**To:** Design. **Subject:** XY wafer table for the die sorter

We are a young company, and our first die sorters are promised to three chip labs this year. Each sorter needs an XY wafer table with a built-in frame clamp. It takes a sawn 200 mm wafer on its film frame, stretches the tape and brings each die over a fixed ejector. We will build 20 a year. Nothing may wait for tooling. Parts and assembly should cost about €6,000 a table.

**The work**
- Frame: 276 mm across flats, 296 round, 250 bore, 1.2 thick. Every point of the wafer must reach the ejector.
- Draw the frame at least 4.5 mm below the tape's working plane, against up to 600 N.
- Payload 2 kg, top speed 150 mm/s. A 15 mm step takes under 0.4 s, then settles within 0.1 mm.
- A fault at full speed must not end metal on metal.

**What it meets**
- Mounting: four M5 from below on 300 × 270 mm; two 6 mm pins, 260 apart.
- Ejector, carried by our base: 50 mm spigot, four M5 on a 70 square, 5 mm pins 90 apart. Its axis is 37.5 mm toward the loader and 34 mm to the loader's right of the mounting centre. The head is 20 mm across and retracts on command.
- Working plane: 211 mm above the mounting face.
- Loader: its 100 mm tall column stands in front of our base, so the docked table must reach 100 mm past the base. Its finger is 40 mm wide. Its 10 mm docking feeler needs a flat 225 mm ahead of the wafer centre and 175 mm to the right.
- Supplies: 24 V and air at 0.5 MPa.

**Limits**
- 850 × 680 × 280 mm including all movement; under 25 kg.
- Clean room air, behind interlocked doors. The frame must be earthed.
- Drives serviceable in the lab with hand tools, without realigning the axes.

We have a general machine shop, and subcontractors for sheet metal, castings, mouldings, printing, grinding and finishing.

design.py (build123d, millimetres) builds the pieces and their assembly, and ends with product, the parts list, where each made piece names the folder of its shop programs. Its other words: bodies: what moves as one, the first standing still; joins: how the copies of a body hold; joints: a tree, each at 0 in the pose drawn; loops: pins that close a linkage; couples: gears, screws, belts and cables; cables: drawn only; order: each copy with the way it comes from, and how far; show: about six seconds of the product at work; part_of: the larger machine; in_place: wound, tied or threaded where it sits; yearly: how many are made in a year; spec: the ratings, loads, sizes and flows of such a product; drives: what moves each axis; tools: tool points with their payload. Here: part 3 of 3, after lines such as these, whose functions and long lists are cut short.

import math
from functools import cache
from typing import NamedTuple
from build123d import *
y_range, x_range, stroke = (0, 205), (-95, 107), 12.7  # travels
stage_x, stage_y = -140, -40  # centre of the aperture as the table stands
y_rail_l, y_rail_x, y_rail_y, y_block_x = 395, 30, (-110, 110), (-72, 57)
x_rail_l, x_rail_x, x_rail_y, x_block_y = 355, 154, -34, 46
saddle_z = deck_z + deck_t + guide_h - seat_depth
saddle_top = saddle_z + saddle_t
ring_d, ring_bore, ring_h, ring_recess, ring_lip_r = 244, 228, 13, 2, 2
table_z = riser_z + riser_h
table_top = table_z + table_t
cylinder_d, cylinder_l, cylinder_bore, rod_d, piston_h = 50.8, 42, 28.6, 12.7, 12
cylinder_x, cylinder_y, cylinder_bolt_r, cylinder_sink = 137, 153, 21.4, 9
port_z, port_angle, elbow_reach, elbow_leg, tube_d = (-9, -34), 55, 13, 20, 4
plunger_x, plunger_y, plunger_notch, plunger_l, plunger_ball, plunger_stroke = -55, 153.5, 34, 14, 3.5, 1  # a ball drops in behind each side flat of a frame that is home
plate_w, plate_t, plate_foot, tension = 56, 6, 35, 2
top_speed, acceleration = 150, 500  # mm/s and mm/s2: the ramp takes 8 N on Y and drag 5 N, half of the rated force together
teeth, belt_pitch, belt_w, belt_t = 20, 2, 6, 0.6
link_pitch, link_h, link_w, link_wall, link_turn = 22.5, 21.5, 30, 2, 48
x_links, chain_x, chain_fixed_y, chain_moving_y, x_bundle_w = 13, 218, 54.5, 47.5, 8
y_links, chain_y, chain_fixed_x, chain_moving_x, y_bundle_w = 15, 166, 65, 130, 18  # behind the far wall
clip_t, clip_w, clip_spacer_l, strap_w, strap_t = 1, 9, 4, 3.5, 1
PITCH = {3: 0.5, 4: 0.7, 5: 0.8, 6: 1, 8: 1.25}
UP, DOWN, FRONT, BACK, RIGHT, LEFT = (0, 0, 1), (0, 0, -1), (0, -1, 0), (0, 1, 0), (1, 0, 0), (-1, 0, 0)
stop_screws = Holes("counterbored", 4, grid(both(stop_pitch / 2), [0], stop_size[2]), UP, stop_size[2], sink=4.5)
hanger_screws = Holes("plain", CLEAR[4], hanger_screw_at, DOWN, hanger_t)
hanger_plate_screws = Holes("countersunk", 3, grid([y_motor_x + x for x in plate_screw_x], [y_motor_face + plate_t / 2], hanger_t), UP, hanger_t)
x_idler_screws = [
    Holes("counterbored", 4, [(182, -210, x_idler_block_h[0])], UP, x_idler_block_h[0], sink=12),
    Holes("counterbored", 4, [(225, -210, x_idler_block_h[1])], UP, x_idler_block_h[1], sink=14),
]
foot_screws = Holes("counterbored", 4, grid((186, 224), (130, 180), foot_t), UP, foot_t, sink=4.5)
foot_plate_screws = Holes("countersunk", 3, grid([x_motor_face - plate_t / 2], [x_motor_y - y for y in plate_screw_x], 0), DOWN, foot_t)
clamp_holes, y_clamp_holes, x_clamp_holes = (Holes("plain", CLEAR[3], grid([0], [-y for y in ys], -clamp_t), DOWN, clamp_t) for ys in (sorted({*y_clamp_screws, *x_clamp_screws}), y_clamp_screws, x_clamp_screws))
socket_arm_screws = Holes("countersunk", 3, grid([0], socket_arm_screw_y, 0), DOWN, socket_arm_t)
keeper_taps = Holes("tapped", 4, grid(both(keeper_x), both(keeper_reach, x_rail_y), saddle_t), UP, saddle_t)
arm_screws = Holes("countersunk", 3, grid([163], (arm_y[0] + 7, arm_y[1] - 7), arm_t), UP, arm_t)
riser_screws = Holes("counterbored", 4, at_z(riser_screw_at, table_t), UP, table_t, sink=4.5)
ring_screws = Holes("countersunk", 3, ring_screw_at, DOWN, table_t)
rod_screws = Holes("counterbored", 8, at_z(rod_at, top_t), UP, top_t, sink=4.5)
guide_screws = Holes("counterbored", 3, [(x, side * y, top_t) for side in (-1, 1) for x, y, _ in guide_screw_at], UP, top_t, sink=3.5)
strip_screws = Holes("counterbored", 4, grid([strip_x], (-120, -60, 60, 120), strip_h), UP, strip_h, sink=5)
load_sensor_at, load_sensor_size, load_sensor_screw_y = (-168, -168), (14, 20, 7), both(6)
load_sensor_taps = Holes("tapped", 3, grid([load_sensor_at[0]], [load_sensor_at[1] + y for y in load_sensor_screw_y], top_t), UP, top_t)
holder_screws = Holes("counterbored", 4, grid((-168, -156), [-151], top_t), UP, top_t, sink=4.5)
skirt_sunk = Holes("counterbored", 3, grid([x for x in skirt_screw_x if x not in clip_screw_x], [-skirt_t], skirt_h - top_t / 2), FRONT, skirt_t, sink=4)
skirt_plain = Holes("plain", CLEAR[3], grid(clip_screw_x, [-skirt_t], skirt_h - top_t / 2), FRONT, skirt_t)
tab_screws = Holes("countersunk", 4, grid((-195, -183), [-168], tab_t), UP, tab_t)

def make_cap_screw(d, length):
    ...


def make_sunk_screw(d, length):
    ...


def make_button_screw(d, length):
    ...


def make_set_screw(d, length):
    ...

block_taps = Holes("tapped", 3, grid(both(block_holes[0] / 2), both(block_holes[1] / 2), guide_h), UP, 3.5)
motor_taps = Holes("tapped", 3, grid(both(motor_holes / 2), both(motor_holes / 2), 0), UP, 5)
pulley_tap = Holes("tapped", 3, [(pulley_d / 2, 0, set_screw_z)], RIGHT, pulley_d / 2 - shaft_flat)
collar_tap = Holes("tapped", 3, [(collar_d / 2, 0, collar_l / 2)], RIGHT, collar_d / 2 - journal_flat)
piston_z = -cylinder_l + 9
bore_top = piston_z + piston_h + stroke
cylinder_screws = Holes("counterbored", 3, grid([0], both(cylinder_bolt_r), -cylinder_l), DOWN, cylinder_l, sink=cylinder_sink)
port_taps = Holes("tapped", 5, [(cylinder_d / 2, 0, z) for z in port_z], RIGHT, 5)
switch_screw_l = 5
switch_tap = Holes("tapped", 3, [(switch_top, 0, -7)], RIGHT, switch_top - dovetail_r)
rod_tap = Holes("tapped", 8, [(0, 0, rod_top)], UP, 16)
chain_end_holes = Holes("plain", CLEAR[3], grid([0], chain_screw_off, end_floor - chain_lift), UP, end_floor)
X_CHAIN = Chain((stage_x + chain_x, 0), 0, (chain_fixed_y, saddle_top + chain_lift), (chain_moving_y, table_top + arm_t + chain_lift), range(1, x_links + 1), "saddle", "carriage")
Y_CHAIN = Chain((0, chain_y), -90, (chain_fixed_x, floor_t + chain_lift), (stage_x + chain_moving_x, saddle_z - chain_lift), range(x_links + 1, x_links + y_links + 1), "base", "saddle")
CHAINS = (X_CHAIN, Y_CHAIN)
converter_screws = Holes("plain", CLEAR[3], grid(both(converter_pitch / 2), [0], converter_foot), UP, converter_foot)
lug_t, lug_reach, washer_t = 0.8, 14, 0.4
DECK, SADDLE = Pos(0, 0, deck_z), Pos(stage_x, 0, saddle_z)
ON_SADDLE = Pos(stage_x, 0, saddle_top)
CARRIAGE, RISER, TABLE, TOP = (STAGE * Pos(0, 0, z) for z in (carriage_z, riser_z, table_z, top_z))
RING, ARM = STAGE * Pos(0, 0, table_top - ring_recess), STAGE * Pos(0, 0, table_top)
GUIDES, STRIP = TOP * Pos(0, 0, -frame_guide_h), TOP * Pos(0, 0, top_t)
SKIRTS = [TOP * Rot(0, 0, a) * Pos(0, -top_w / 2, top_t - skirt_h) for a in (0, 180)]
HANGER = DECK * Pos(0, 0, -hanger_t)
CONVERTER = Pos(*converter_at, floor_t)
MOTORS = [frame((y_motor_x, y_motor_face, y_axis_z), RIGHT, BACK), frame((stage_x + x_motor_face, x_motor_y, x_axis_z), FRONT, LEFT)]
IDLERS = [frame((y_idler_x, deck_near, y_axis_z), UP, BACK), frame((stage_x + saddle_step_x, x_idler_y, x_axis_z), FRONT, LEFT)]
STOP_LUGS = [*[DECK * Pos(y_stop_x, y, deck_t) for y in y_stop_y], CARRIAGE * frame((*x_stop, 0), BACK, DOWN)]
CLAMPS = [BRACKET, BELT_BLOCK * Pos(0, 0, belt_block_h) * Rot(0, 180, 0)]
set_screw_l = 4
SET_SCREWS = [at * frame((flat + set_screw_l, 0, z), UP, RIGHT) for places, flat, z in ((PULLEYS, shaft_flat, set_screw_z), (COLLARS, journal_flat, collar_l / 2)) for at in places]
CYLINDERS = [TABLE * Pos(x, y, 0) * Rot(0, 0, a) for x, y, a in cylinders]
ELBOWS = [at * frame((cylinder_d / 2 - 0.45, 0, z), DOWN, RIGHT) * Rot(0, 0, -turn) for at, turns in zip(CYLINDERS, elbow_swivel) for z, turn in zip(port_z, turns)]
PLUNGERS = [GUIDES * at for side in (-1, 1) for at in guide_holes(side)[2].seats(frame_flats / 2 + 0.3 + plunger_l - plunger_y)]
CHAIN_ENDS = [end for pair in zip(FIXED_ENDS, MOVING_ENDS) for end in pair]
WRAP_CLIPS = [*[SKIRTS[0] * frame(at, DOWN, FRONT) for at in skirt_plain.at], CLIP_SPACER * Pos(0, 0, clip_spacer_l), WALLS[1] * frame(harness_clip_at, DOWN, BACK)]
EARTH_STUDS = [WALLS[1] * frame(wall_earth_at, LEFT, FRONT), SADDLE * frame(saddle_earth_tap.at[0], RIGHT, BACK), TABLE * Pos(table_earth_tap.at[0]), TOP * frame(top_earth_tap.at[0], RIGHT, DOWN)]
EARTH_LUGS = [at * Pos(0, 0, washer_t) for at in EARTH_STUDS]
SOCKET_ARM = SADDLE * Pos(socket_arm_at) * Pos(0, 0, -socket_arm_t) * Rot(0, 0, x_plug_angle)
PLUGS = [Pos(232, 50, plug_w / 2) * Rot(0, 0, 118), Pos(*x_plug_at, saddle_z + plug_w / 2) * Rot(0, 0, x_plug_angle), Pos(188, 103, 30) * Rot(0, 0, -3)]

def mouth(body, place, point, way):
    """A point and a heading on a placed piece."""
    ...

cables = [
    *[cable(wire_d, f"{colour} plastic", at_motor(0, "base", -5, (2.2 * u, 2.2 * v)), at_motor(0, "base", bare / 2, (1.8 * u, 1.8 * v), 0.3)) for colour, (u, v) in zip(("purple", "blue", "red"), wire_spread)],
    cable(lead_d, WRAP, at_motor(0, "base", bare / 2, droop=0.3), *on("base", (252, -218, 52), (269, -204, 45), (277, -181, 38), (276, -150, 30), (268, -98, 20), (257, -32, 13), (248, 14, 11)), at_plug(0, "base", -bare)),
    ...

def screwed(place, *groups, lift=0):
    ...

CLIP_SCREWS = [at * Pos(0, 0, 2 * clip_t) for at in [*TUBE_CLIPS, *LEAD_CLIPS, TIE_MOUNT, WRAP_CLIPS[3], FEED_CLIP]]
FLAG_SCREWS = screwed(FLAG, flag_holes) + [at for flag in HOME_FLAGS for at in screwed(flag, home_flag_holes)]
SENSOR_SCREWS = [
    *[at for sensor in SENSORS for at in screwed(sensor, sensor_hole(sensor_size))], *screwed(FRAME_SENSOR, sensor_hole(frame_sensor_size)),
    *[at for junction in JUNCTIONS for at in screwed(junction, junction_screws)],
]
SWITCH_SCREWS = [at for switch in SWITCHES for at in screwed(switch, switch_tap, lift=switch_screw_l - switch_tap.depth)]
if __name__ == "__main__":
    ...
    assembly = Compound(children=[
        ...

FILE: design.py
        *[at * make_cap_screw(4, 12) for place in STOP_LUGS for at in screwed(place, stop_screws)],  # Lug screw
        *[at * make_cap_screw(4, 8) for at in screwed(SADDLE, keeper_taps)],  # Keeper screw
        *[at * make_cap_screw(4, 16) for at in screwed(HANGER, hanger_screws)],  # Hanger screw
        *[at * make_cap_screw(4, 10) for at in screwed(ON_SADDLE, foot_screws)],  # Foot screw
        *[at * make_sunk_screw(3, 12) for at in screwed(HANGER, hanger_plate_screws) + screwed(ON_SADDLE, foot_plate_screws)],  # Motor plate screw
        *[at * make_cap_screw(3, 10) for motor in MOTORS for at in screwed(motor, motor_taps, lift=plate_t)],  # Motor screw
        *[at * make_set_screw(3, set_screw_l) for at in SET_SCREWS],  # Set screw
        screwed(ON_SADDLE, x_idler_screws[0])[0] * make_cap_screw(4, 20),  # Idler block screw-1
        *[at * make_cap_screw(4, 45) for at in screwed(ON_SADDLE, x_idler_screws[1]) + screwed(TABLE, riser_screws)],  # Long screw
        *[at * make_cap_screw(3, 10) for at in screwed(CLAMPS[0], y_clamp_holes)],  # Y clamp screw
        *[at * make_cap_screw(3, 20) for at in screwed(CLAMPS[1], x_clamp_holes)],  # X clamp screw
        *[at * make_sunk_screw(3, 12) for at in SENSOR_SCREWS],  # Sensor screw
        *[at * make_sunk_screw(3, 8) for at in FLAG_SCREWS],  # Flag screw
        *[at * make_sunk_screw(3, 8) for at in screwed(SOCKET_ARM, socket_arm_screws)],  # Socket arm screw
        *[at * make_set_screw(3, switch_screw_l) for at in SWITCH_SCREWS],  # Switch screw
        *[at * make_sunk_screw(3, 12) for at in screwed(TABLE, ring_screws)],  # Ring screw
        *[at * make_cap_screw(3, 40) for body in CYLINDERS for at in screwed(body, cylinder_screws)],  # Cylinder screw
        *[at * make_sunk_screw(3, 10) for at in screwed(ARM, arm_screws)],  # Arm screw
        *[at * make_button_screw(3, 6) for end in CHAIN_ENDS for at in screwed(end, chain_end_holes)],  # Chain screw
        *[at * make_button_screw(8, 16) for at in screwed(TOP, rod_screws)],  # Rod screw
        *[at * make_cap_screw(3, 10) for at in screwed(TOP, guide_screws)],  # Guide screw
        *[at * make_cap_screw(4, 16) for at in screwed(STRIP, strip_screws)],  # Strip screw
        *[at * make_cap_screw(3, 12) for at in screwed(SKIRTS[0], skirt_sunk) + screwed(SKIRTS[1], skirt_sunk)],  # Skirt screw
        *[at * make_cap_screw(3, 16) for at in screwed(SKIRTS[1], skirt_plain)],  # Far skirt screw
        *[at * make_cap_screw(3, 12) for at in screwed(TOP, load_sensor_taps, lift=load_sensor_size[2])],  # Load sensor screw
        *[at * make_cap_screw(4, 8) for at in screwed(TOP, holder_screws)],  # Holder screw
        *[at * make_sunk_screw(4, 10) for at in screwed(TOP, tab_screws)],  # Tab screw
        *[at * Pos(0, 0, lug_t) * make_cap_screw(3, 6) for at in EARTH_LUGS],  # Earth screw
        *[at * make_cap_screw(3, 20) for at in screwed(SKIRTS[0], skirt_plain, lift=2 * clip_t)],  # Skirt clip screw
        *[at * make_cap_screw(3, 8) for at in CLIP_SCREWS],  # Clip screw
        WRAP_CLIPS[2] * Pos(0, 0, 2 * clip_t) * make_cap_screw(3, 12),  # Spacer screw-1
        *[at * make_cap_screw(3, 8) for at in screwed(CONVERTER, converter_screws)],  # Converter screw
    ])


# ---------------------------------------------------------------- product

def n(name, first=1, last=None):
    """The names of copies first to last."""
    return [f"{name}-{k}" for k in range(first, (last or first) + 1)]


def made(name, finish="#1c1c1e anodised aluminium", material="aluminium 6061-T6"):
    return {"folder": name.lower().replace(" ", "_"), "material": material, "finish": finish}


def bought(name, material, finish, grams=None, *threads):
    piece = {"bought": name, "material": material, "finish": finish}
    if grams:
        piece["grams"] = grams
    if threads:
        piece["threads"] = [{"male": False, "d": h.d, "pitch": PITCH[h.d], "from": list(p), "to": list(Vector(p) - Vector(h.out) * h.depth)} for h in threads for p in h.at]
    return piece


def put(copies, way, travel=60):
    return {"put": copies if isinstance(copies, list) else [copies], "from": [round(v, 4) for v in way], "travel": travel}


def group(name, first, *steps):
    return {"group": name, "steps": [{"put": first if isinstance(first, list) else [first]}, *steps]}


def axis_of(place, way=UP):
    return mouth("", place, (0, 0, 0), way)[2]


def motor_parts(k):
    """The still parts of one motor."""
    return [f"{name}-{k}" for name in ("Motor front cap", "Motor stator", "Motor windings", "Motor rear cap", "Driver housing", "Driver board")] + n("Motor bearing", 2 * k - 1, 2 * k)

def idler_parts(k):
    """The turning parts of one idler."""
    return [f"Idler shaft-{k}", f"Spacer-{k}", f"Shim-{k}", f"Collar-{k}", f"Pulley-{2 * k}", f"Set screw-{2 * k}", f"Set screw-{4 + k}", *n("Bearing inner ring", 2 * k - 1, 2 * k)]


def motor_steps(k):
    out, back = axis_of(MOTORS[k - 1]), axis_of(MOTORS[k - 1], DOWN)
    return [
        put(motor_parts(k) + n("Motor rotor", k), back, 90),
        put(n("Motor screw", 4 * k - 3, 4 * k), out, 20),
        put(f"Pulley-{2 * k - 1}", out, 25),
        put(f"Set screw-{2 * k - 1}", axis_of(SET_SCREWS[2 * k - 2]), 10),
    ]


def idler_group(k, name, block):
    inward, outward = axis_of(IDLERS[k - 1]), axis_of(IDLERS[k - 1], DOWN)
    return group(
        name, block,
        put([f"Bearing outer ring-{2 * k - 1}", f"Bearing inner ring-{2 * k - 1}"], outward, 10),
        put(f"Spacer-{k}", inward, 45),
        put([f"Bearing outer ring-{2 * k}", f"Bearing inner ring-{2 * k}"], inward, 45),
        put(f"Idler shaft-{k}", inward, 80),
        put(f"Shim-{k}", outward, 15),
        put(f"Collar-{k}", outward, 15),
        put(f"Set screw-{4 + k}", axis_of(SET_SCREWS[3 + k]), 25),
        put(f"Pulley-{2 * k}", inward, 35),
        put(f"Set screw-{2 * k}", axis_of(SET_SCREWS[2 * k - 1]), 45),
    )


def bumper(k):
    return [f"Bumper-{k}", f"Bumper sleeve-{k}"]


def elbow(k):
    return [f"Elbow {part}-{k}" for part in ("stem", "body", "collet")]


def bumper_steps(first, last, way):
    return [*[put(bumper(k), way, 20) for k in range(first, last + 1)], put(n("Stop screw", first, last), way, 25)]


def earth(k):
    return [f"Earth {part}-{k}" for part in ("washer", "lug", "screw")]


def earth_steps(k):
    return [put(part, axis_of(EARTH_STUDS[k - 1]), 15) for part in earth(k)]


def ramp_time(done, length):
    """The seconds to that point of a move that starts and ends on the controller's ramp."""
    ramp = min(top_speed ** 2 / 2 / acceleration, length / 2)
    rise = lambda way: math.sqrt(2 * min(way, ramp) / acceleration) + max(way - ramp, 0) / top_speed
    return rise(done) if done <= length / 2 else 2 * rise(length / 2) - rise(max(length - done, 0))


def tour(*stops, step=4):
    """Both axes run from stop to stop in straight lines, and the drag chains roll along."""
    moves = []
    for (y0, x0), (y1, x1) in zip(stops, stops[1:]):
        length = max(abs(y1 - y0), abs(x1 - x0))
        count = math.ceil(length / step)
        for k in range(1, count + 1):
            y, x = y0 + (y1 - y0) * k / count, x0 + (x1 - x0) * k / count
            bends = {f"chain {j}": round(now - rest, 3) for chain, travel in zip(CHAINS, (x, y)) for j, now, rest in zip(chain.links, chain.bends(travel), chain.bends(0))}
            moves.append({"move": {"Y": y, "X": x, **bends}, "seconds": ramp_time(length * k / count, length) - ramp_time(length * (k - 1) / count, length), "steady": True})
    return moves


def chain_joints(chain):
    pivots = [chain.place(point) for point in chain.points(chain.headings(0))]
    return [
        {"name": f"chain {k}", "type": "hinge", "on": chain.fixed if k == chain.links[0] else f"link {k - 1}", "moves": f"link {k}", "at": pivot.position, "axis": axis_of(pivot, LEFT),
         "range": [-bend - 0.5, link_turn - bend], "limp": True} for k, pivot, bend in zip(chain.links, pivots, chain.bends(0))
    ]


MOTOR = "IMS MDrive 17 stepper motor with driver, 24 V 1.5 A, 0.23 N m"
CYLINDER = "round pancake air cylinder, double acting, 28.6 bore x 12.7 stroke, magnetic piston, metric threads (rod M8, ports M5), rod extended to 24"
ELBOW, BEARING = "push-in swivel elbow M5 for 4 mm tube", "flanged ball bearing F686ZZ 6x13x5"
BUMPER = "polyurethane bumper 16 x 10 with a sunk steel sleeve for M4"
JUNCTION = "flat sensor junction with cable and keyed, latching 3-way plugs, 30 V 2 A"
CABLE_TIE = "nylon cable tie 3.5 mm"
PURPLISH = "#3a2c33 anodised aluminium"
# A2-70; all but the earth screws go in with medium thread locker
FASTENERS = {
    "Dowel": "ISO2338 4x12", "Hanger dowel": "ISO2338 5x16", "Idler dowel": "ISO2338 3x10", "Frame stop": "ISO2338 4x14", "Set screw": "ISO4026 M3x4", "Switch screw": "ISO4026 M3x5",
    "Floor screw": "ISO10642 M5x16", "Motor plate screw": "ISO10642 M3x12", "Sensor screw": "ISO10642 M3x12", "Flag screw": "ISO10642 M3x8",
    "Ring screw": "ISO10642 M3x12", "Arm screw": "ISO10642 M3x10", "Chain screw": "ISO7380 M3x6", "Rod screw": "ISO7380 M8x16",
    "Plate screw": "ISO4762 M4x12", "Block screw": "ISO4762 M3x8", "Rail screw": "ISO4762 M3x8", "Stop screw": "ISO4762 M4x12",
    "Hanger screw": "ISO4762 M4x16", "Foot screw": "ISO4762 M4x10", "Motor screw": "ISO4762 M3x10", "Idler block screw": "ISO4762 M4x20",
    "Long screw": "ISO4762 M4x45", "Y clamp screw": "ISO4762 M3x10", "X clamp screw": "ISO4762 M3x20", "Cylinder screw": "ISO4762 M3x40",
    "Guide screw": "ISO4762 M3x10", "Strip screw": "ISO4762 M4x16", "Skirt screw": "ISO4762 M3x12", "Far skirt screw": "ISO4762 M3x16",
    "Skirt clip screw": "ISO4762 M3x20", "Clip screw": "ISO4762 M3x8", "Load sensor screw": "ISO4762 M3x12", "Holder screw": "ISO4762 M4x8",
    "Tab screw": "ISO10642 M4x10", "Earth screw": "ISO4762 M3x6", "Lug screw": "ISO4762 M4x12", "Keeper screw": "ISO4762 M4x8",
    "Socket arm screw": "ISO10642 M3x8", "Spacer screw": "ISO4762 M3x12", "Converter screw": "ISO4762 M3x8",
}
DOWEL_OWNERS = ["Wall-1"] * 4 + ["Wall-2"] * 2 + ["Saddle-1"] * 3 + ["Riser-1"] * 4 + ["Deck-1"] * 4 + ["Carriage-1"] + ["Near frame guide-1"] * 2 + ["Far frame guide-1"] * 2
holding_torque, running_torque, air_mpa = 230, 160, 0.5  # N mm at the motor
pitch_r = teeth * belt_pitch / 2 / math.pi
turn_per_mm = 360 / (teeth * belt_pitch)
piston_area, rod_area = math.pi * cylinder_bore ** 2 / 4, math.pi * rod_d ** 2 / 4

product = {
    "name": "Stacked XY wafer table with pneumatic frame clamp",
    "yearly": 20,
    "part_of": "die sorter",
    "pieces": {
        **{name: made(name) for name in (
            "Floor plate", "Wall", "Deck", "Motor hanger", "Motor plate", "Belt clamp", "Saddle", "X idler block", "Motor foot", "Carriage", "X belt block",
            "Riser", "Table", "Expander ring", "Chain arm", "Top plate", "Bridge strip", "Near frame guide", "Far frame guide", "Dock tab", "Tab holder",
            "Stop lug", "Socket arm")},
        "Skirt": made("Skirt", PURPLISH),
        "Y belt bracket": made("Y belt bracket", PURPLISH),
        "Y idler block": made("Y idler block", "aluminium"),
        "Idler shaft": made("Idler shaft", "stainless steel", "stainless steel 303"),
        **{name: made(name, "zinc steel", "mild steel S235") for name in ("Flag", "Home flag")},
        "Y rail": bought("profile rail MGN12, black coated, 395 long", "steel", "blackened steel", 250),
        "X rail": bought("profile rail MGN12, black coated, 355 long", "steel", "blackened steel", 228),
        "Rail block": bought("recirculating ball block MGN12C", "steel", "blackened steel", 34, block_taps),
        "Bumper": bought(BUMPER, "TPU", "black rubber"),
        "Bumper sleeve": bought(BUMPER, "stainless steel", "stainless steel"),
        "Motor front cap": bought(MOTOR, "aluminium", "#202022 paint", 24, motor_taps),
        "Motor stator": bought(MOTOR, "steel", "#161618 paint", 100),
        "Motor windings": bought(MOTOR, "copper", "copper", 25),
        "Motor rear cap": bought(MOTOR, "aluminium", "#202022 paint", 19),
        "Motor rotor": bought(MOTOR, "steel", "steel", 48),
        "Motor bearing": bought(MOTOR, "steel", "steel", 5),
        "Driver housing": bought(MOTOR, "aluminium", "#2a2a2c paint", 45),
        "Driver board": bought(MOTOR, "FR4", "green plastic", 12),
        "Pulley": bought("timing pulley GT2, 20 teeth, 5 bore", "aluminium", "aluminium", 6, pulley_tap),
        "Y belt": bought("timing belt GT2 760 x 6, endless, glass cord", "rubber CR", "black rubber", 6),
        "X belt": bought("timing belt GT2 752 x 6, endless, glass cord", "rubber CR", "black rubber", 6),
        "Bearing outer ring": bought(BEARING, "steel", "steel", 1.8),
        "Bearing inner ring": bought(BEARING, "steel", "steel", 0.8),
        "Spacer": bought("round spacer 6.2 x 8 x 17.2", "stainless steel", "stainless steel"),
        "Shim": bought("shim washer 6 x 8 x 0.5", "stainless steel", "stainless steel"),
        "Collar": bought("shaft collar 6 x 13 x 7", "stainless steel", "stainless steel", 6, collar_tap),
        "Cylinder body": bought(CYLINDER, "aluminium", "aluminium", 160, port_taps),
        "Piston rod": bought(CYLINDER, "stainless steel", "stainless steel", 60, rod_tap),
        "Piston seal": bought(CYLINDER, "rubber NBR", "black rubber"),
        "Rod seal": bought(CYLINDER, "rubber NBR", "black rubber"),
        "Cylinder switch": bought("magnetic cylinder switch for a dovetail slot, 24 V, solid state", "PBT", "black plastic", 3, switch_tap),
        "Ball plunger": {**bought("spring ball plunger M6 x 14, ball 3.5, stroke 1, 3 to 5 N, with a nylon thread lock patch", "stainless steel", "stainless steel", 2), "threads": [{"male": True, "d": 6, "pitch": PITCH[6], "from": [0, 0, 0], "to": [0, 0, -plunger_l]}]},
        "Elbow stem": {**bought(ELBOW, "brass", "brass", 3), "threads": [{"male": True, "d": 5, "pitch": PITCH[5], "from": [0, 0, 0], "to": [0, 0, -4]}]},
        "Elbow body": bought(ELBOW, "PBT", "#26282c plastic"),
        "Elbow collet": bought(ELBOW, "acetal (POM)", "#b01820 plastic"),
        "Union": bought("push-in Y union for 4 mm tube", "PBT", "#26282c plastic"),
        "Chain fixed end": bought("drag chain end bracket with sockets, 30 wide", "PA6", "#232326 plastic"),
        "Chain link": bought("drag chain link 30 x 21.5, pitch 22.5", "PA6", "#232326 plastic"),
        "Chain moving end": bought("drag chain end bracket with pins, 30 wide", "PA6", "#232326 plastic"),
        "Proximity sensor": bought("flat inductive proximity sensor 28 x 12 x 7, 24 V, 4 mm range", "PBT", "black plastic", 5),
        "Frame sensor": bought("flat inductive proximity sensor 31.5 x 15 x 8, 24 V, 5 mm range", "PBT", "black plastic", 7),
        "Sensor junction": bought(JUNCTION, "PBT", "black plastic", 8),
        "Sensor plug": bought(JUNCTION, "PA6", "#606266 plastic"),
        "Load sensor": bought("miniature photoelectric sensor, 24 V", "PBT", "#303032 plastic", 5),
        "Converter": bought("potted 24-to-5 V converter, 1 A, with a four-wire lead", "PBT", "black plastic", 30),
        "Plug": bought("latching plug, 9 ways at 6.35, 600 V 13 A", "PA6", "#d8d6c4 plastic"),
        "Socket": bought("latching socket, 9 ways at 6.35, 600 V 13 A", "PA6", "#d8d6c4 plastic"),
        "Cable clip": bought("nylon loop clip 8 mm", "PA6", "#dedccb plastic"),
        "Tube clip": bought("nylon loop clip 4 mm", "PA6", "#dedccb plastic"),
        "Lead clip": bought("nylon loop clip 3 mm", "PA6", "#dedccb plastic"),
        "Clip spacer": bought("round spacer 3.2 x 7 x 4", "aluminium", "aluminium"),
        "Grommet": bought("open grommet for a 12 mm hole", "rubber CR", "black rubber"),
        "Earth washer": bought("toothed lock washer DIN 6797 A 3.2", "stainless steel", "stainless steel"),
        "Earth lug": bought("crimp ring terminal M3", "copper", "tin"),
        "Cable tie": bought(CABLE_TIE, "PA6", "white plastic"),
        "Socket tie": bought(CABLE_TIE + ", 150 long", "PA6", "#d8d6c4 plastic"),
        "X chain tie": bought(CABLE_TIE + ", black, 100 long", "PA6", "black plastic"),
        "Y chain tie": bought(CABLE_TIE + ", black, 150 long", "PA6", "black plastic"),
        "Tie mount": bought("nylon screw mount with cable tie", "PA6", "#dedccb plastic"),
        **{name: {"bought": size, "finish": "stainless steel"} for name, size in FASTENERS.items()},
    },
    "bodies": {
        "base": ["Floor plate-1"],
        "saddle": [
            "Saddle-1", "Y belt bracket-1", "Belt clamp-1", "X idler block-1", "Motor foot-1", "Motor plate-2", "Flag-1", "Home flag-1", "X belt-1", "Socket arm-1", "Plug-2", "Socket-1", "Socket tie-1",
            "Chain fixed end-1", "X chain tie-1", "Chain moving end-2", "Y chain tie-2", "Tie mount-1", "Cable clip-3", "Clip spacer-1", "Spacer screw-1", "Sensor junction-1", *n("Sensor plug", 1, 3),
            *n("Y rail", 1, 2), *n("X rail", 1, 2), *n("Bumper", 1, 6), *n("Bumper sleeve", 1, 6), *n("Tube clip", 3, 4), *n("Lead clip", 1, 3), *n("Clip screw", 3, 8), *earth(2),
            *motor_parts(2), *n("Bearing outer ring", 3, 4), *n("Proximity sensor", 4, 6), *n("Sensor screw", 4, 6), *n("Sensor screw", 8, 9), *n("Socket arm screw", 1, 2), *n("Keeper screw", 1, 4),
            *n("Dowel", 7, 9), *n("Plate screw", 13, 14), *n("Rail screw", 1, 60), *n("Stop screw", 1, 6), *n("Foot screw", 1, 4), *n("Motor plate screw", 5, 8), *n("Motor screw", 5, 8),
            "Idler block screw-1", "Long screw-1", *n("Y clamp screw", 1, 2), *n("Flag screw", 1, 4), *n("Chain screw", 1, 2), *n("Chain screw", 7, 8),
        ],
        "carriage": [
            "Carriage-1", "X belt block-1", "Belt clamp-2", "Home flag-2", "Stop lug-3", "Riser-1", "Table-1", "Expander ring-1", "Chain arm-1", "Chain moving end-1", "X chain tie-2", "Tube clip-1",
            *n("Rail block", 5, 8), *n("Cylinder body", 1, 4), *n("Rod seal", 1, 4), *[part for k in range(1, 9) for part in elbow(k)], *n("Union", 1, 6),
            *n("Cylinder switch", 1, 2), *n("Switch screw", 1, 2), "Sensor junction-2", *n("Sensor plug", 4, 7), *n("Sensor screw", 10, 11), *earth(3), "Dowel-18", *n("Lug screw", 5, 6),
            *n("Dowel", 10, 13), *n("Block screw", 17, 32), *n("Long screw", 2, 7), *n("X clamp screw", 1, 2), *n("Flag screw", 5, 6), *n("Ring screw", 1, 6),
            *n("Cylinder screw", 1, 8), *n("Arm screw", 1, 2), *n("Chain screw", 3, 4), "Clip screw-1", "Cable clip-5", "Clip screw-10",
        ],
        "top": [
            "Top plate-1", "Bridge strip-1", "Near frame guide-1", "Far frame guide-1", "Dock tab-1", "Tab holder-1", "Load sensor-1", "Cable tie-1", *n("Skirt", 1, 2), *n("Piston rod", 1, 4), *n("Piston seal", 1, 4), *n("Cable clip", 1, 2), "Tube clip-2",
            *n("Frame stop", 1, 2), *n("Dowel", 19, 22), *n("Ball plunger", 1, 2), "Frame sensor-1", "Sensor screw-7", *earth(4), *n("Rod screw", 1, 4), *n("Guide screw", 1, 6), *n("Strip screw", 1, 4), *n("Skirt screw", 1, 6), *n("Far skirt screw", 1, 2),
            *n("Load sensor screw", 1, 2), *n("Holder screw", 1, 2), *n("Tab screw", 1, 2), *n("Skirt clip screw", 1, 2), "Clip screw-2",
        ],
        "Y rotor": ["Motor rotor-1", "Pulley-1", "Set screw-1"],
        "Y idler": idler_parts(1),
        "X rotor": ["Motor rotor-2", "Pulley-3", "Set screw-3"],
        "X idler": idler_parts(2),
        **{f"link {k}": n("Chain link", k) for chain in CHAINS for k in chain.links},
    },
    "joins": [
        *[[f"Bearing outer ring-{k}", "Y idler block-1" if k < 3 else "X idler block-1", "press"] for k in range(1, 5)],
        *[[f"Dowel-{k}", owner, "press"] for k, owner in enumerate(DOWEL_OWNERS, 1)],
        *[[pin, "Deck-1", "press"] for pin in n("Hanger dowel", 1, 2) + n("Idler dowel", 1, 2)],
        *[[f"Elbow body-{k}", f"Elbow stem-{k}", "snap"] for k in range(1, 9)],
        ["Plug-2", "Socket-1", "snap"], ["Plug-3", "Socket-2", "snap"], ["Socket tie-1", "Socket-1", "tie"], ["Socket tie-1", "Socket arm-1", "tie"],
        *[[f"{axis} chain tie-{j}", f"Chain {end} end-{k}", "tie"] for k, axis in enumerate("XY", 1) for j, end in enumerate(("fixed", "moving"), 1)],
        ["Frame stop-1", "Near frame guide-1", "press"], ["Frame stop-2", "Far frame guide-1", "press"],
    ],
    "joints": [
        {"name": "Y", "type": "slide", "on": "base", "moves": "saddle", "at": [0, y_rail_y[0], saddle_z - 4], "axis": RIGHT, "range": y_range},
        {"name": "X", "type": "slide", "on": "saddle", "moves": "carriage", "at": [stage_x + x_rail_x, stage_y, saddle_top + 4], "axis": BACK, "range": x_range},
        {"name": "Z", "type": "slide", "on": "carriage", "moves": "top", "at": [stage_x + cylinder_x, stage_y - cylinder_y, table_z], "axis": UP, "range": [0, stroke]},
        {"name": "Y motor", "type": "hinge", "on": "base", "moves": "Y rotor", "at": MOTORS[0].position, "axis": BACK},
        {"name": "Y idler", "type": "hinge", "on": "base", "moves": "Y idler", "at": IDLERS[0].position, "axis": BACK},
        {"name": "X motor", "type": "hinge", "on": "saddle", "moves": "X rotor", "at": MOTORS[1].position, "axis": RIGHT},
        {"name": "X idler", "type": "hinge", "on": "saddle", "moves": "X idler", "at": IDLERS[1].position, "axis": RIGHT},
        *chain_joints(X_CHAIN), *chain_joints(Y_CHAIN),
    ],
    "loops": [{"between": [f"link {chain.links[-1]}", chain.moving], "at": chain.place(chain.finish).position, "axis": axis_of(chain.place(chain.finish), RIGHT)} for chain in CHAINS],
    "couples": [
        {"follows": "Y motor", "drive": "Y", "ratio": turn_per_mm, "between": ["Pulley-1", "Belt clamp-1"], "belt": "Y belt-1"},
        {"follows": "Y idler", "drive": "Y motor", "between": ["Pulley-2", "Pulley-1"], "belt": "Y belt-1"},
        {"follows": "X motor", "drive": "X", "ratio": turn_per_mm, "between": ["Pulley-3", "Belt clamp-2"], "belt": "X belt-1"},
        {"follows": "X idler", "drive": "X motor", "between": ["Pulley-4", "Pulley-3"], "belt": "X belt-1"},
    ],
    "drives": [
        *[{"joint": joint, "by": [f"Motor stator-{k}", f"Motor rotor-{k}"], "rated": round(running_torque / pitch_r), "peak": round(holding_torque / pitch_r), "speed": top_speed} for k, joint in ((1, "Y"), (2, "X"))],
        {"joint": "Z", "by": ["Cylinder body-1", "Piston rod-1"], "rated": round(4 * air_mpa * (piston_area - rod_area)), "peak": round(4 * air_mpa * piston_area), "speed": 25},
    ],
    "tools": [{"on": "Top plate-1", "at": [stage_x, stage_y, table_top + ring_h - ring_recess], "payload_kg": 2}],
    "cables": cables,
    "order": [
        group("near wall", "Wall-1", put(n("Dowel", 1, 2), DOWN, 15), put(n("Dowel", 3, 4), UP, 15)),
        group("far wall", "Wall-2", put(n("Dowel", 5, 6), DOWN, 15), put("Cable clip-4", FRONT, 15), put("Clip screw-9", FRONT, 20), *earth_steps(1)),
        group("hanger", "Motor hanger-1", put("Motor plate-1", DOWN, 10), put(n("Motor plate screw", 1, 4), UP, 15)),
        idler_group(1, "Y idler", "Y idler block-1"),
        group(
            "deck", "Deck-1",
            put(n("Hanger dowel", 1, 2) + n("Idler dowel", 1, 2), DOWN, 20), put(n("Dowel", 14, 17), UP, 15), put(n("Stop lug", 1, 2), UP, 15), put(n("Lug screw", 1, 4), UP, 20),
            put(n("Proximity sensor", 1, 3), UP, 15), put(n("Sensor screw", 1, 3), UP, 20), put(n("Grommet", 1, 3), UP, 20),
            put("@hanger", DOWN, 15), put(n("Hanger screw", 1, 4), DOWN, 70), *motor_steps(1),
            put("@Y idler", DOWN, 70), put(n("Plate screw", 11, 12), UP, 25), {"put": ["Y belt-1"], "in_place": "threaded"},
        ),
        group(
            "saddle", "Saddle-1",
            put(n("Dowel", 7, 9), UP, 15), put(n("Y rail", 1, 2), DOWN, 15), put(n("Rail screw", 1, 32), DOWN, 20), put(n("X rail", 1, 2), UP, 15), put(n("Rail screw", 33, 60), UP, 20),
            put(["Flag-1", "Home flag-1", "Socket arm-1"], DOWN, 15), put(n("Flag screw", 1, 4) + n("Socket arm screw", 1, 2), DOWN, 20), *bumper_steps(1, 4, DOWN), *bumper_steps(5, 6, UP),
            put("Chain moving end-2", DOWN, 25), put(n("Chain screw", 7, 8), DOWN, 30),
            put(n("Proximity sensor", 4, 6), UP, 15), put(["Sensor junction-1", *n("Sensor plug", 1, 3)], UP, 15), put(n("Sensor screw", 4, 6) + n("Sensor screw", 8, 9), UP, 20),
            put(n("Tube clip", 3, 4) + n("Lead clip", 1, 3), UP, 15), put(n("Clip screw", 3, 7), UP, 20), *earth_steps(2),
            put(n("Rail block", 1, 4), RIGHT, 200),
        ),
        group("foot", "Motor foot-1", put("Motor plate-2", UP, 10), put(n("Motor plate screw", 5, 8), DOWN, 15)),
        idler_group(2, "X idler", "X idler block-1"),
        group("carriage", "Carriage-1", put("Dowel-18", DOWN, 15), put(["Home flag-2", "Stop lug-3"], DOWN, 15), put(n("Flag screw", 5, 6) + n("Lug screw", 5, 6), DOWN, 20)),
        group("riser", "Riser-1", put(n("Dowel", 10, 11), DOWN, 15), put(n("Dowel", 12, 13), UP, 15)),
        *[group(f"cylinder {k}", [f"{part}-{k}" for part in ("Cylinder body", "Piston rod", "Piston seal", "Rod seal")], *[put(elbow(j), axis_of(ELBOWS[j - 1]), 15) for j in (2 * k - 1, 2 * k)]) for k in range(1, 5)],
        group(
            "table", "Table-1",
            put("Expander ring-1", UP, 10), put(n("Ring screw", 1, 6), DOWN, 15), *[put(f"@cylinder {k}", DOWN, 70) for k in range(1, 5)], put(n("Cylinder screw", 1, 8), DOWN, 50),
            put(n("Cylinder switch", 1, 2), DOWN, 45), *[put(f"Switch screw-{k}", axis_of(at), 15) for k, at in enumerate(SWITCH_SCREWS, 1)],
            put("Chain arm-1", UP, 15), put(["Sensor junction-2", *n("Sensor plug", 4, 7)], UP, 15), put(n("Arm screw", 1, 2) + n("Sensor screw", 10, 11), UP, 25),
            put("Tube clip-1", RIGHT, 70), put("Clip screw-1", RIGHT, 70), put("Cable clip-5", DOWN, 20), put("Clip screw-10", DOWN, 20), *earth_steps(3),
        ),
        *[group(f"{side} guide", f"{side.title()} frame guide-1", put([f"Frame stop-{k}", *n("Dowel", 17 + 2 * k, 18 + 2 * k)], UP, 20), put(f"Ball plunger-{k}", axis_of(PLUNGERS[k - 1]), 35))
          for k, side in enumerate(("near", "far"), 1)],
        group(
            "top", "Top plate-1",
            put("Frame sensor-1", DOWN, 15), put("Sensor screw-7", DOWN, 20), *earth_steps(4), put("@near guide", DOWN, 20), put("@far guide", DOWN, 20), put(n("Guide screw", 1, 6), UP, 20),
            put("Load sensor-1", UP, 10), put(n("Load sensor screw", 1, 2), UP, 20), put("Tube clip-2", RIGHT, 10), put("Clip screw-2", RIGHT, 25),
        ),
        {"put": ["Floor plate-1"]},
        put("@near wall", UP, 15), put("@far wall", UP, 110), put(n("Floor screw", 1, 10), DOWN, 20), put("Chain fixed end-2", UP, 30), put(n("Chain screw", 5, 6), UP, 30),
        put("Converter-1", UP, 30), put(n("Converter screw", 1, 2), UP, 30),
        put("@deck", UP, 80), put(n("Plate screw", 1, 10), UP, 30),
        # The saddle comes down with its blocks on the rails. The master rail's blocks are held against their pins and screwed first, the others where they run freely
        put("@saddle", UP, 40), put(n("Block screw", 1, 8), DOWN, 125), put(n("Block screw", 9, 16), DOWN, 125),
        put("Y belt bracket-1", FRONT, 80), put(n("Plate screw", 13, 14), UP, 30), put("Belt clamp-1", FRONT, 80), put(n("Y clamp screw", 1, 2), DOWN, 20),
        put(n("Rail block", 5, 8), FRONT, 280), put(n("Keeper screw", 1, 4), UP, 25),
        put("@foot", UP, 20), put(n("Foot screw", 1, 4), UP, 70), *motor_steps(2),
        put("@X idler", UP, 70), put(["Idler block screw-1", "Long screw-1"], UP, 70),
        put("Chain fixed end-1", UP, 70), put(n("Chain screw", 1, 2), UP, 70),
        put("@carriage", UP, 60), put(n("Block screw", 17, 32), UP, 60),
        put("X belt block-1", UP, 50), {"put": ["X belt-1"], "in_place": "threaded"}, {"put": ["Belt clamp-2"], "path": [[-30, 0, 0], [0, 0, 40]]}, put(n("X clamp screw", 1, 2), UP, 50),
        put("@riser", UP, 50), put(n("Union", 1, 6), UP, 50),
        put("@table", UP, 60), put(n("Long screw", 2, 7), UP, 70),
        # A spanner holds each rod by its flats before the skirts and the tab holder close the way
        put("@top", UP, 40), put(n("Rod screw", 1, 4), UP, 30), put("Bridge strip-1", UP, 20), put(n("Strip screw", 1, 4), UP, 30),
        put("Tab holder-1", LEFT, 40), put(n("Holder screw", 1, 2), UP, 30), put("Dock tab-1", UP, 30), put(n("Tab screw", 1, 2), UP, 30),
        put("Skirt-1", FRONT, 20), put(n("Skirt screw", 1, 3), FRONT, 20), put(n("Cable clip", 1, 2), FRONT, 10), put(n("Skirt clip screw", 1, 2), FRONT, 35),
        put("Skirt-2", BACK, 60), put(n("Skirt screw", 4, 6) + n("Far skirt screw", 1, 2), BACK, 60),
        put("Chain moving end-1", UP, 40), put(n("Chain screw", 3, 4), UP, 45),
        *[{"put": [link], "in_place": "opened"} for link in n("Chain link", 1, x_links + y_links)],
        put(["Clip spacer-1", "Tie mount-1"], RIGHT, 150), put("Cable clip-3", RIGHT, 150), put(["Spacer screw-1", "Clip screw-8"], RIGHT, 150),
        put(["Plug-1", "Plug-3"], RIGHT, 100), put("Socket-2", axis_of(PLUGS[2], RIGHT), 30), put("Socket-1", UP, 90), put("Plug-2", axis_of(PLUGS[1], LEFT), 30),
        *[{"put": [tie], "in_place": "tied"} for tie in ["Cable tie-1", "Socket tie-1", *n("X chain tie", 1, 2), *n("Y chain tie", 1, 2)]],
    ],
    "show": [
        {"move": {"Z": stroke}, "seconds": 0.6}, {"move": {"Z": 0}, "seconds": 0.6},
        *tour((0, 0), (102, x_range[1]), (y_range[1], 6), (102, x_range[0]), (30, 0), (15, 0), (0, 0)),
        {"move": {"Z": stroke}, "seconds": 0.6}, {"move": {"Z": 0}, "seconds": 0.6},
    ],
    "spec": {
        "grams": 20000, "volts": 24, "watts": 60,
        "flows": [{"of": "air", "bar": 10 * air_mpa, "in": mouth("", ELBOWS[k], (elbow_leg - 4, 0, elbow_reach), UP)[1], "out": mouth("", CYLINDERS[0], (9, 0, z), UP)[1], "bore": 1.5}
                  for k, z in enumerate((bore_top - 2, piston_z - 1))],
    },
}
